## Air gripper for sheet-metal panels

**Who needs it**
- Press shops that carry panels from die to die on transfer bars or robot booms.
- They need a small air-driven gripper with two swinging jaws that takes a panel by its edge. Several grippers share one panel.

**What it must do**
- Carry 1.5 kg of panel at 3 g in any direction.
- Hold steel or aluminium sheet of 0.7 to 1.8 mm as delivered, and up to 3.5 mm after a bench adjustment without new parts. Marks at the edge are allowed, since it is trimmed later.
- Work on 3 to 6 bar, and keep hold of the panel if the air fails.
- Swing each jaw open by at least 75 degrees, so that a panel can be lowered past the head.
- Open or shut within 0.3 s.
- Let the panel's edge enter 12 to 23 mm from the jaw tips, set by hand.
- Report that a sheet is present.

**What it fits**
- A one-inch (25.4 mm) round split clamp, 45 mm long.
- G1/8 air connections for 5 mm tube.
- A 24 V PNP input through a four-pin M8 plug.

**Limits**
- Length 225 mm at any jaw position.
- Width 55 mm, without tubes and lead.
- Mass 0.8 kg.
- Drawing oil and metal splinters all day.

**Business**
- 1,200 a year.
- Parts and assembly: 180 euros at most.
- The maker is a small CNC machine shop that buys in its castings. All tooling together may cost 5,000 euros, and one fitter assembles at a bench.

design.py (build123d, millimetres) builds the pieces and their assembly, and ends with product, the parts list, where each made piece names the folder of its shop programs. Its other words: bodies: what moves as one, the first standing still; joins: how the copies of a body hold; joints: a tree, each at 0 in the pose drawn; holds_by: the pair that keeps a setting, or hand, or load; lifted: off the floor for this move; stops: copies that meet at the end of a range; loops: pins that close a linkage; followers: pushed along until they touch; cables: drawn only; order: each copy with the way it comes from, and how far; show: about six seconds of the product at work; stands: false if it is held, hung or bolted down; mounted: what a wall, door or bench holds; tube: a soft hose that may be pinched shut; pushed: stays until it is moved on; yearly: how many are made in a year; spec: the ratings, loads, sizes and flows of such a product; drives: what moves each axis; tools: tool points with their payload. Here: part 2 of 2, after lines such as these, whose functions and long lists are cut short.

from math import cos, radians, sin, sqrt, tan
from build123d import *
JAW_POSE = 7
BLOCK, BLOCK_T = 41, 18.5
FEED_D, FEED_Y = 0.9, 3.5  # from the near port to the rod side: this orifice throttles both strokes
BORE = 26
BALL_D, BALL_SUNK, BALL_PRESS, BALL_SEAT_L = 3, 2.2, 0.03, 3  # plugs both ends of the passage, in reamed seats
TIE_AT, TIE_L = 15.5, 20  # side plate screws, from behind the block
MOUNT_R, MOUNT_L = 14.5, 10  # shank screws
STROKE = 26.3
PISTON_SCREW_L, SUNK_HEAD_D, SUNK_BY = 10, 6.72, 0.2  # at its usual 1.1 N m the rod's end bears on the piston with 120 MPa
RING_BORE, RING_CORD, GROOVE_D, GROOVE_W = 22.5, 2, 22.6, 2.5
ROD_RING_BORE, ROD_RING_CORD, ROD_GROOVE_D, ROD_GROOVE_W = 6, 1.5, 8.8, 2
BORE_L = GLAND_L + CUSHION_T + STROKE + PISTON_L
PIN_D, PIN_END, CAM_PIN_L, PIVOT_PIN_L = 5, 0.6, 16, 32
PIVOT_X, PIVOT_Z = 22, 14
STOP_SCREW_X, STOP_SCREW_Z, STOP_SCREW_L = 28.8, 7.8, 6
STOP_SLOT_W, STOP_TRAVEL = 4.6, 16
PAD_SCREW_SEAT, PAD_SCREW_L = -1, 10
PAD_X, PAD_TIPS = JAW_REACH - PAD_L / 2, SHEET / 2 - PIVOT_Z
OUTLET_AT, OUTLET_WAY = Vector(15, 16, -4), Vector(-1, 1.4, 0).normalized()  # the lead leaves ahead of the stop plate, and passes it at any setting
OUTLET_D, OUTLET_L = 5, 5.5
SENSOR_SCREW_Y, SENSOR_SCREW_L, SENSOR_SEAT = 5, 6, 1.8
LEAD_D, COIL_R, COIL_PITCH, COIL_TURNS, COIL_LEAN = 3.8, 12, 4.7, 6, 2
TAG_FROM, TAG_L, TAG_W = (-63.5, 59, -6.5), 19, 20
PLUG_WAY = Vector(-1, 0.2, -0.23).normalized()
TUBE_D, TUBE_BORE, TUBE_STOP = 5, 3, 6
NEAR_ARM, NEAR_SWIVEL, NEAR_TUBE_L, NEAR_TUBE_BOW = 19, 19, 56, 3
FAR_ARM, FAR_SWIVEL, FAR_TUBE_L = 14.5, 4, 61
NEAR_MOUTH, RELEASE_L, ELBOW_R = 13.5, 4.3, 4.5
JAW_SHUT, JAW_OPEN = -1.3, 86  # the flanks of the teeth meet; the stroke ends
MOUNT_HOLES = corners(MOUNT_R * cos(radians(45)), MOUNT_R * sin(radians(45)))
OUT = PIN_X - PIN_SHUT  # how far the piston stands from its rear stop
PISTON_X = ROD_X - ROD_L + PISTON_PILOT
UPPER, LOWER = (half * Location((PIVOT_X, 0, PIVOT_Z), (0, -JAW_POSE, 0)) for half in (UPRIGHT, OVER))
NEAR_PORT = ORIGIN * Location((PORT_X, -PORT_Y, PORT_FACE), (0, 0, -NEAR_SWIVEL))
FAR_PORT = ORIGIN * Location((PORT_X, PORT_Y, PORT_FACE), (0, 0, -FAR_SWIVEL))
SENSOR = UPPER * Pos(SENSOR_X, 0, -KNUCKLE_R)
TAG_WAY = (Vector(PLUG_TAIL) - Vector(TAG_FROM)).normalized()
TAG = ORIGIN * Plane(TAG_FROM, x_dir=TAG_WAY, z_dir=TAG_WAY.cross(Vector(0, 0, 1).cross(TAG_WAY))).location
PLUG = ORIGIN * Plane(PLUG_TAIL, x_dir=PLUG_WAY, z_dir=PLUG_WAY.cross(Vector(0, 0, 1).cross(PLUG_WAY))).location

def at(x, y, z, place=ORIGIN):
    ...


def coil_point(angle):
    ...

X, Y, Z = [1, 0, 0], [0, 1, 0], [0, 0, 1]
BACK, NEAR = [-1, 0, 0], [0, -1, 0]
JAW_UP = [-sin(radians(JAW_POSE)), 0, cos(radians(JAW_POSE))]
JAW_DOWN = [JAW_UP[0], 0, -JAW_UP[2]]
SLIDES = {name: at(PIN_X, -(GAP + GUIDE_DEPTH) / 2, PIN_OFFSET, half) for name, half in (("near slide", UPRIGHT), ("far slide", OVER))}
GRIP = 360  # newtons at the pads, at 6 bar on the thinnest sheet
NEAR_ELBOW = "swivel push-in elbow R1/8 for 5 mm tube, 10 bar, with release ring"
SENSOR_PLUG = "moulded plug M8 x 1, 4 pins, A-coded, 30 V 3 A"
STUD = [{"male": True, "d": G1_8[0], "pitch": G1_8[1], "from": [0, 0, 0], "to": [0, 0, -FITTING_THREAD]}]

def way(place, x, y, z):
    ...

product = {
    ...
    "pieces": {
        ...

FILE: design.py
        "Stop plate": {"folder": "stop_plate", "material": "spring steel", "finish": "blackened steel"},
        "Cam pin": {"bought": f"hardened dowel pin ISO 8734 {PIN_D}m6 x {CAM_PIN_L}, 60 HRC", "material": "bearing steel 100Cr6", "finish": "steel"},
        "Pivot pin": {"bought": f"hardened dowel pin ISO 8734 {PIN_D}m6 x {PIVOT_PIN_L}, 60 HRC", "material": "bearing steel 100Cr6", "finish": "steel"},
        "Passage ball": {"bought": f"BALL {BALL_D}"},
        "Gland seal": {"bought": f"ORING {RING_BORE}x{RING_CORD}", "material": "rubber NBR"},
        "Piston seal": {"bought": f"ORING {RING_BORE}x{RING_CORD}", "material": "rubber NBR"},
        "Rod seal": {"bought": f"ORING {ROD_RING_BORE}x{ROD_RING_CORD}", "material": "rubber NBR"},
        "Pilot seal": {"bought": f"ORING {ROD_RING_BORE}x{ROD_RING_CORD}", "material": "rubber NBR"},
        "Piston screw": {"bought": f"ISO10642 M3x{PISTON_SCREW_L}"},
        "Shank screw": {"bought": f"ISO4762 M3x{MOUNT_L}", "finish": "blackened steel"},
        "Side plate screw": {"bought": f"ISO4762 M4x{TIE_L}", "finish": "blackened steel"},
        "Pad screw": {"bought": f"ISO4762 M4x{PAD_SCREW_L}", "finish": "blackened steel"},
        "Stop plate screw": {"bought": f"ISO4762 M4x{STOP_SCREW_L}", "finish": "blackened steel"},
        "Sensor screw": {"bought": f"ISO4762 M3x{SENSOR_SCREW_L}", "finish": "blackened steel"},
        "Near elbow": {"bought": NEAR_ELBOW, "material": "brass", "finish": "#8c7a58 brass", "threads": STUD},
        "Release ring": {"bought": NEAR_ELBOW, "material": "acetal (POM)", "finish": "#24513c plastic"},
        "Far elbow": {"bought": "swivel push-in elbow R1/8 for 5 mm tube, 10 bar, with metal collet", "material": "brass", "finish": "#a08c5c brass", "threads": STUD},
        "Near tube": {"bought": "polyurethane air tube 5 x 3, 10 bar, cut to 50", "material": "TPU", "finish": "#d2c9a0 plastic", "tube": TUBE_D},
        "Far tube": {"bought": "polyurethane air tube 5 x 3, 10 bar, cut to 55", "material": "TPU", "finish": "#d2cea8 plastic", "tube": TUBE_D},
        "Part sensor": {"bought": "jaw-mounted inductive proximity sensor 10-30 V DC 150 mA PNP, flush, range 3 mm on all metals (factor 1), with coiled lead", "material": "zinc", "finish": "zinc", "inside": "dark grey plastic", "grams": 14},
        "Lead tag": {"bought": "cable marker tag with tie, clear PVC", "material": "PVC", "finish": "#d6c76e plastic"},
        "Plug": {"bought": SENSOR_PLUG, "material": "PA6", "finish": "#c8913e plastic", "grams": 4},
        "Plug nut": {"bought": SENSOR_PLUG, "material": "brass", "finish": "nickel"},
    },
    "bodies": {
        "frame": ["Cylinder body-1"],
        "piston": ["Piston-1", "Piston seal-1", "Pilot seal-1", "Piston screw-1", "Cushion-1", "Piston rod-1", "Drive block-1", "Cam pin-1", "Cam pin-2"],
        "near slide": ["Slide bush-1"],
        "far slide": ["Slide bush-2"],
        "upper jaw": ["Upper jaw-1", "Pad-1", "Pad shim-1", "Pad shim-2", "Pad screw-1", "Part sensor-1", "Sensor screw-1", "Sensor screw-2"],
        "lower jaw": ["Lower jaw-1", "Pad-2", "Pad shim-3", "Pad shim-4", "Pad screw-2"],
        "near stop": ["Stop plate-1"],
        "far stop": ["Stop plate-2"],
    },
    # Every screw and the rod's stud also have thread locker, the balls and the elbows' taper threads sealant
    "joins": [
        ["Passage ball-1", "Cylinder body-1", "press"], ["Passage ball-2", "Cylinder body-1", "press"],
        ["Rod bush-1", "Gland-1", "press"], ["Cushion-1", "Piston rod-1", "press"],
        ["Cam pin-1", "Drive block-1", "press"], ["Cam pin-2", "Drive block-1", "press"],
        ["Pivot pin-1", "Side plate-1", "press"], ["Pivot pin-2", "Side plate-2", "press"],
        ["Near tube-1", "Near elbow-1", "press"], ["Far tube-1", "Far elbow-1", "press"],  # pushed in, and held by the elbows' collets
    ],
    "joints": [
        {"name": "piston", "type": "slide", "on": "frame", "moves": "piston", "at": at(PISTON_X, 0, 0), "axis": X, "range": [-OUT, STROKE - OUT], "lifted": True},
        {"name": "upper jaw", "type": "hinge", "on": "frame", "moves": "upper jaw", "at": at(PIVOT_X, 0, PIVOT_Z), "axis": NEAR, "range": [JAW_SHUT - JAW_POSE, JAW_OPEN - JAW_POSE]},
        {"name": "lower jaw", "type": "hinge", "on": "frame", "moves": "lower jaw", "at": at(PIVOT_X, 0, -PIVOT_Z), "axis": Y, "range": [JAW_SHUT - JAW_POSE, JAW_OPEN - JAW_POSE], "lifted": True},
        *[{"name": name, "type": "slide", "on": "frame", "moves": name, "at": point, "axis": X, "range": [-OUT, STROKE - OUT]} for name, point in SLIDES.items()],
        {"name": "near stop", "type": "slide", "on": "frame", "moves": "near stop", "at": at(STOP_SCREW_X, -BLOCK / 2, 0), "axis": X, "range": [0, STOP_TRAVEL],
         "holds_by": ["Stop plate screw-1", "Stop plate-1"]},
        {"name": "far stop", "type": "slide", "on": "frame", "moves": "far stop", "at": at(STOP_SCREW_X, BLOCK / 2, 0), "axis": X, "range": [0, STOP_TRAVEL],
         "holds_by": ["Stop plate screw-3", "Stop plate-2"]},
    ],
    "loops": [{"between": [name, "piston"], "at": point, "axis": Y} for name, point in SLIDES.items()],
    "followers": [
        {"joint": "upper jaw", "between": ["Upper jaw-1", "Cam pin-1"], "pushed": True},
        {"joint": "lower jaw", "between": ["Lower jaw-1", "Cam pin-2"], "pushed": True},
    ],
    "stops": [
        {"joint": "piston", "at": -OUT, "between": ["Piston-1", "Cylinder body-1"]},
        {"joint": "piston", "at": STROKE - OUT, "between": ["Cushion-1", "Gland-1"]},
        {"joint": "near stop", "at": 0, "between": ["Stop plate-1", "Side plate-1"]},
        {"joint": "near stop", "at": STOP_TRAVEL, "between": ["Stop plate-1", "Stop plate screw-1"]},
        {"joint": "far stop", "at": 0, "between": ["Stop plate-2", "Side plate-2"]},
        {"joint": "far stop", "at": STOP_TRAVEL, "between": ["Stop plate-2", "Stop plate screw-3"]},
    ],
    # Bore 26, rod 6.3: 250 N pull at 5 bar, 318 N push at 6 bar. Through the orifice a stroke takes 0.2 s,
    # and the piston meets its cushion at 0.2 m/s, with 0.03 J and 260 N
    "drives": [{"joint": "piston", "by": ["Cylinder body-1", "Piston-1"], "rated": 250, "peak": 318, "speed": 125}],
    # 1.5 kg at 3 g and its weight pull with 59 N. The points of the teeth sink into the sheet and hold with 0.35 of the grip
    # on each face: 190 N at 5 bar on 0.8 sheet, 80 N at 3 bar on 2
    "tools": [{"on": "Pad-2", "at": at(PAD_X, 0, PAD_TIPS, LOWER), "payload_kg": 1.5}],
    # Air, 3 to 6 bar from the press's 5/2 valve: the near tube shuts the jaws, the far tube opens them.
    # 24 V DC, 150 mA from the press's input module, through the M8 plug and the coiled lead to the part sensor:
    # pin 1 plus, pin 3 minus, pin 4 the PNP signal. The valve and the stop circuit belong to the press.
    "cables": [{"d": LEAD_D, "finish": "#c9a227 plastic", "through": [
        ["upper jaw", at(*(OUTLET_AT + OUTLET_WAY * OUTLET_L), SENSOR), way(SENSOR, *OUTLET_WAY)],
        ["upper jaw", at(2, 27.5, OUTLET_AT.Z, SENSOR), way(SENSOR, -1, 0.3, 0)],
        ["frame", at(-1, 49, -0.5), [-1, 0.6, -0.3]],
        *[["frame", list(coil_point(a)), list(coil_point(a + 1) - coil_point(a - 1))] for a in range(225, 360 * (COIL_TURNS + 1) + 46, 45)],
        ["frame", at(0, 0, 0, TAG), list(TAG_WAY)],
        ["frame", at(TAG_L, 0, 0, TAG), list(TAG_WAY)],
        ["frame", at(5, 0, 0, PLUG), list(PLUG_WAY)],
    ]}],
    "order": [
        {"put": ["Cylinder body-1"]},
        {"put": ["Passage ball-1"], "from": X, "travel": 8},
        {"put": ["Passage ball-2"], "from": BACK, "travel": 8},
        {"group": "gland", "steps": [
            {"put": ["Gland-1"]},
            {"put": ["Rod bush-1"], "from": X, "travel": 15},
            {"put": ["Rod seal-1"], "from": BACK, "travel": 6},
            {"put": ["Gland seal-1"], "from": BACK, "travel": 12},
        ]},
        {"group": "piston", "steps": [
            {"put": ["Piston-1"]},
            {"put": ["Pilot seal-1"], "from": X, "travel": 6},
            {"put": ["Piston seal-1"], "from": BACK, "travel": 10},
        ]},
        # For a new rod seal the piston screw comes out, and piston, cushion and gland slide off the rod
        {"group": "cartridge", "steps": [
            {"put": ["Drive block-1"]},
            {"put": ["Cam pin-1"], "from": NEAR, "travel": 10},
            {"put": ["Cam pin-2"], "from": Y, "travel": 10},
            {"put": ["Piston rod-1"], "from": BACK, "travel": 10},
            {"put": ["@gland"], "from": BACK, "travel": 45},
            {"put": ["Cushion-1"], "from": BACK, "travel": 12},
            {"put": ["@piston"], "from": BACK, "travel": 10},
            {"put": ["Piston screw-1"], "from": BACK, "travel": 16},
        ]},
        {"put": ["@cartridge"], "from": X, "travel": 50},
        {"group": "upper pad", "steps": [
            {"put": ["Pad-1"]},
            *[{"put": [f"Pad shim-{k}"], "from": JAW_UP, "travel": 5} for k in (1, 2)],
        ]},
        {"group": "upper jaw", "steps": [
            {"put": ["Upper jaw-1"]},
            {"put": ["@upper pad"], "from": [-v for v in JAW_UP], "travel": 10},
            {"put": ["Pad screw-1"], "from": JAW_UP, "travel": 20},
            {"put": ["Part sensor-1"], "from": [-v for v in JAW_UP], "travel": 20},
            {"put": ["Sensor screw-1", "Sensor screw-2"], "from": [-v for v in JAW_UP], "travel": 15},
        ]},
        {"group": "lower pad", "steps": [
            {"put": ["Pad-2"]},
            *[{"put": [f"Pad shim-{k}"], "from": JAW_DOWN, "travel": 5} for k in (3, 4)],
        ]},
        {"group": "lower jaw", "steps": [
            {"put": ["Lower jaw-1"]},
            {"put": ["@lower pad"], "from": [-v for v in JAW_DOWN], "travel": 10},
            {"put": ["Pad screw-2"], "from": JAW_DOWN, "travel": 20},
        ]},
        # Each half of the head is built on its side plate, in sight: the guide clocks the slide bush, and the pivot pin carries the jaw
        {"group": "far half", "steps": [
            {"put": ["Side plate-2"]},
            {"put": ["Pivot pin-2"], "from": NEAR, "travel": 10},
            {"put": ["Slide bush-2"], "from": NEAR, "travel": 10},
            {"put": ["@lower jaw"], "from": NEAR, "travel": 30},
        ]},
        {"group": "near half", "steps": [
            {"put": ["Side plate-1"]},
            {"put": ["Pivot pin-1"], "from": Y, "travel": 10},
            {"put": ["Slide bush-1"], "from": Y, "travel": 10},
            {"put": ["@upper jaw"], "from": Y, "travel": 30},
        ]},
        {"put": ["@far half"], "from": Y, "travel": 45},
        {"put": ["Side plate screw-1", "Side plate screw-4"], "from": BACK, "travel": 55},
        {"put": ["@near half"], "from": NEAR, "travel": 50},
        {"put": ["Side plate screw-2", "Side plate screw-3"], "from": BACK, "travel": 55},
        {"put": ["Stop plate-1"], "from": NEAR, "travel": 10},
        {"put": ["Stop plate screw-1", "Stop plate screw-2"], "from": NEAR, "travel": 12},
        {"put": ["Stop plate-2"], "from": Y, "travel": 15},
        {"put": ["Stop plate screw-3", "Stop plate screw-4"], "from": Y, "travel": 12},
        {"put": ["Shank-1"], "from": BACK, "travel": 10},
        # Each is laid onto its flat, then driven straight in by a long 2.5 hexagon blade, which passes the stem
        *[{"put": [f"Shank screw-{k + 1}"], "path": [[-MOUNT_L - 0.3, 0, 0], [0, y / 2, z / 2]]} for k, (y, z) in enumerate(MOUNT_HOLES)],
        {"put": ["Far elbow-1"], "from": Z, "travel": 12},
        {"put": ["Far tube-1"], "from": way(FAR_PORT, -1, 0, 0), "travel": 22},
        {"put": ["Near elbow-1", "Release ring-1"], "from": Z, "travel": 12},
        {"put": ["Near tube-1"], "from": way(NEAR_PORT, -1, 0, 0), "travel": 16},
        {"put": ["Lead tag-1"], "from": Z, "travel": 10},
        {"put": ["Plug-1", "Plug nut-1"], "from": Z, "travel": 10},
    ],
    "show": [
        {"move": {"piston": STROKE - OUT}, "seconds": 2.5, "steady": True},
        {"move": {"piston": -OUT}, "seconds": 3, "steady": True},
        {"move": {"piston": 0}, "seconds": 1, "steady": True},
    ],
    "stands": False,
    "mounted": ["Shank-1"],
    "spec": {
        "grams": 700,
        "volts": 24,
        "mates": [["Cylinder body-1", "G1/8"]],
        "work": [{"drive": "piston", "by": "fluid", "out": jaw, "travel": 85, "rated": 250} for jaw in ("upper jaw", "lower jaw")],
        "loads": [{"in": "Cylinder body-1", "bar": 6},
                  {"on": "Pad-1", "newtons": GRIP, "way": JAW_UP, "at": at(PAD_X, 0, PAD_TIPS, UPPER)},
                  {"on": "Pad-2", "newtons": GRIP, "way": JAW_DOWN, "at": at(PAD_X, 0, PAD_TIPS, LOWER)}],
        "flows": [{"of": "air", "bar": 6, "bore": FEED_D, "in": at(-NEAR_MOUTH, 0, NEAR_ARM, NEAR_PORT), "out": at(PISTON_X + 5, 0, BORE / 3)},
                  {"of": "air", "bar": 6, "bore": 2, "in": at(-NEAR_MOUTH, 0, FAR_ARM, FAR_PORT), "out": at(3 - BORE_L, 0, 0)}],
    },
}
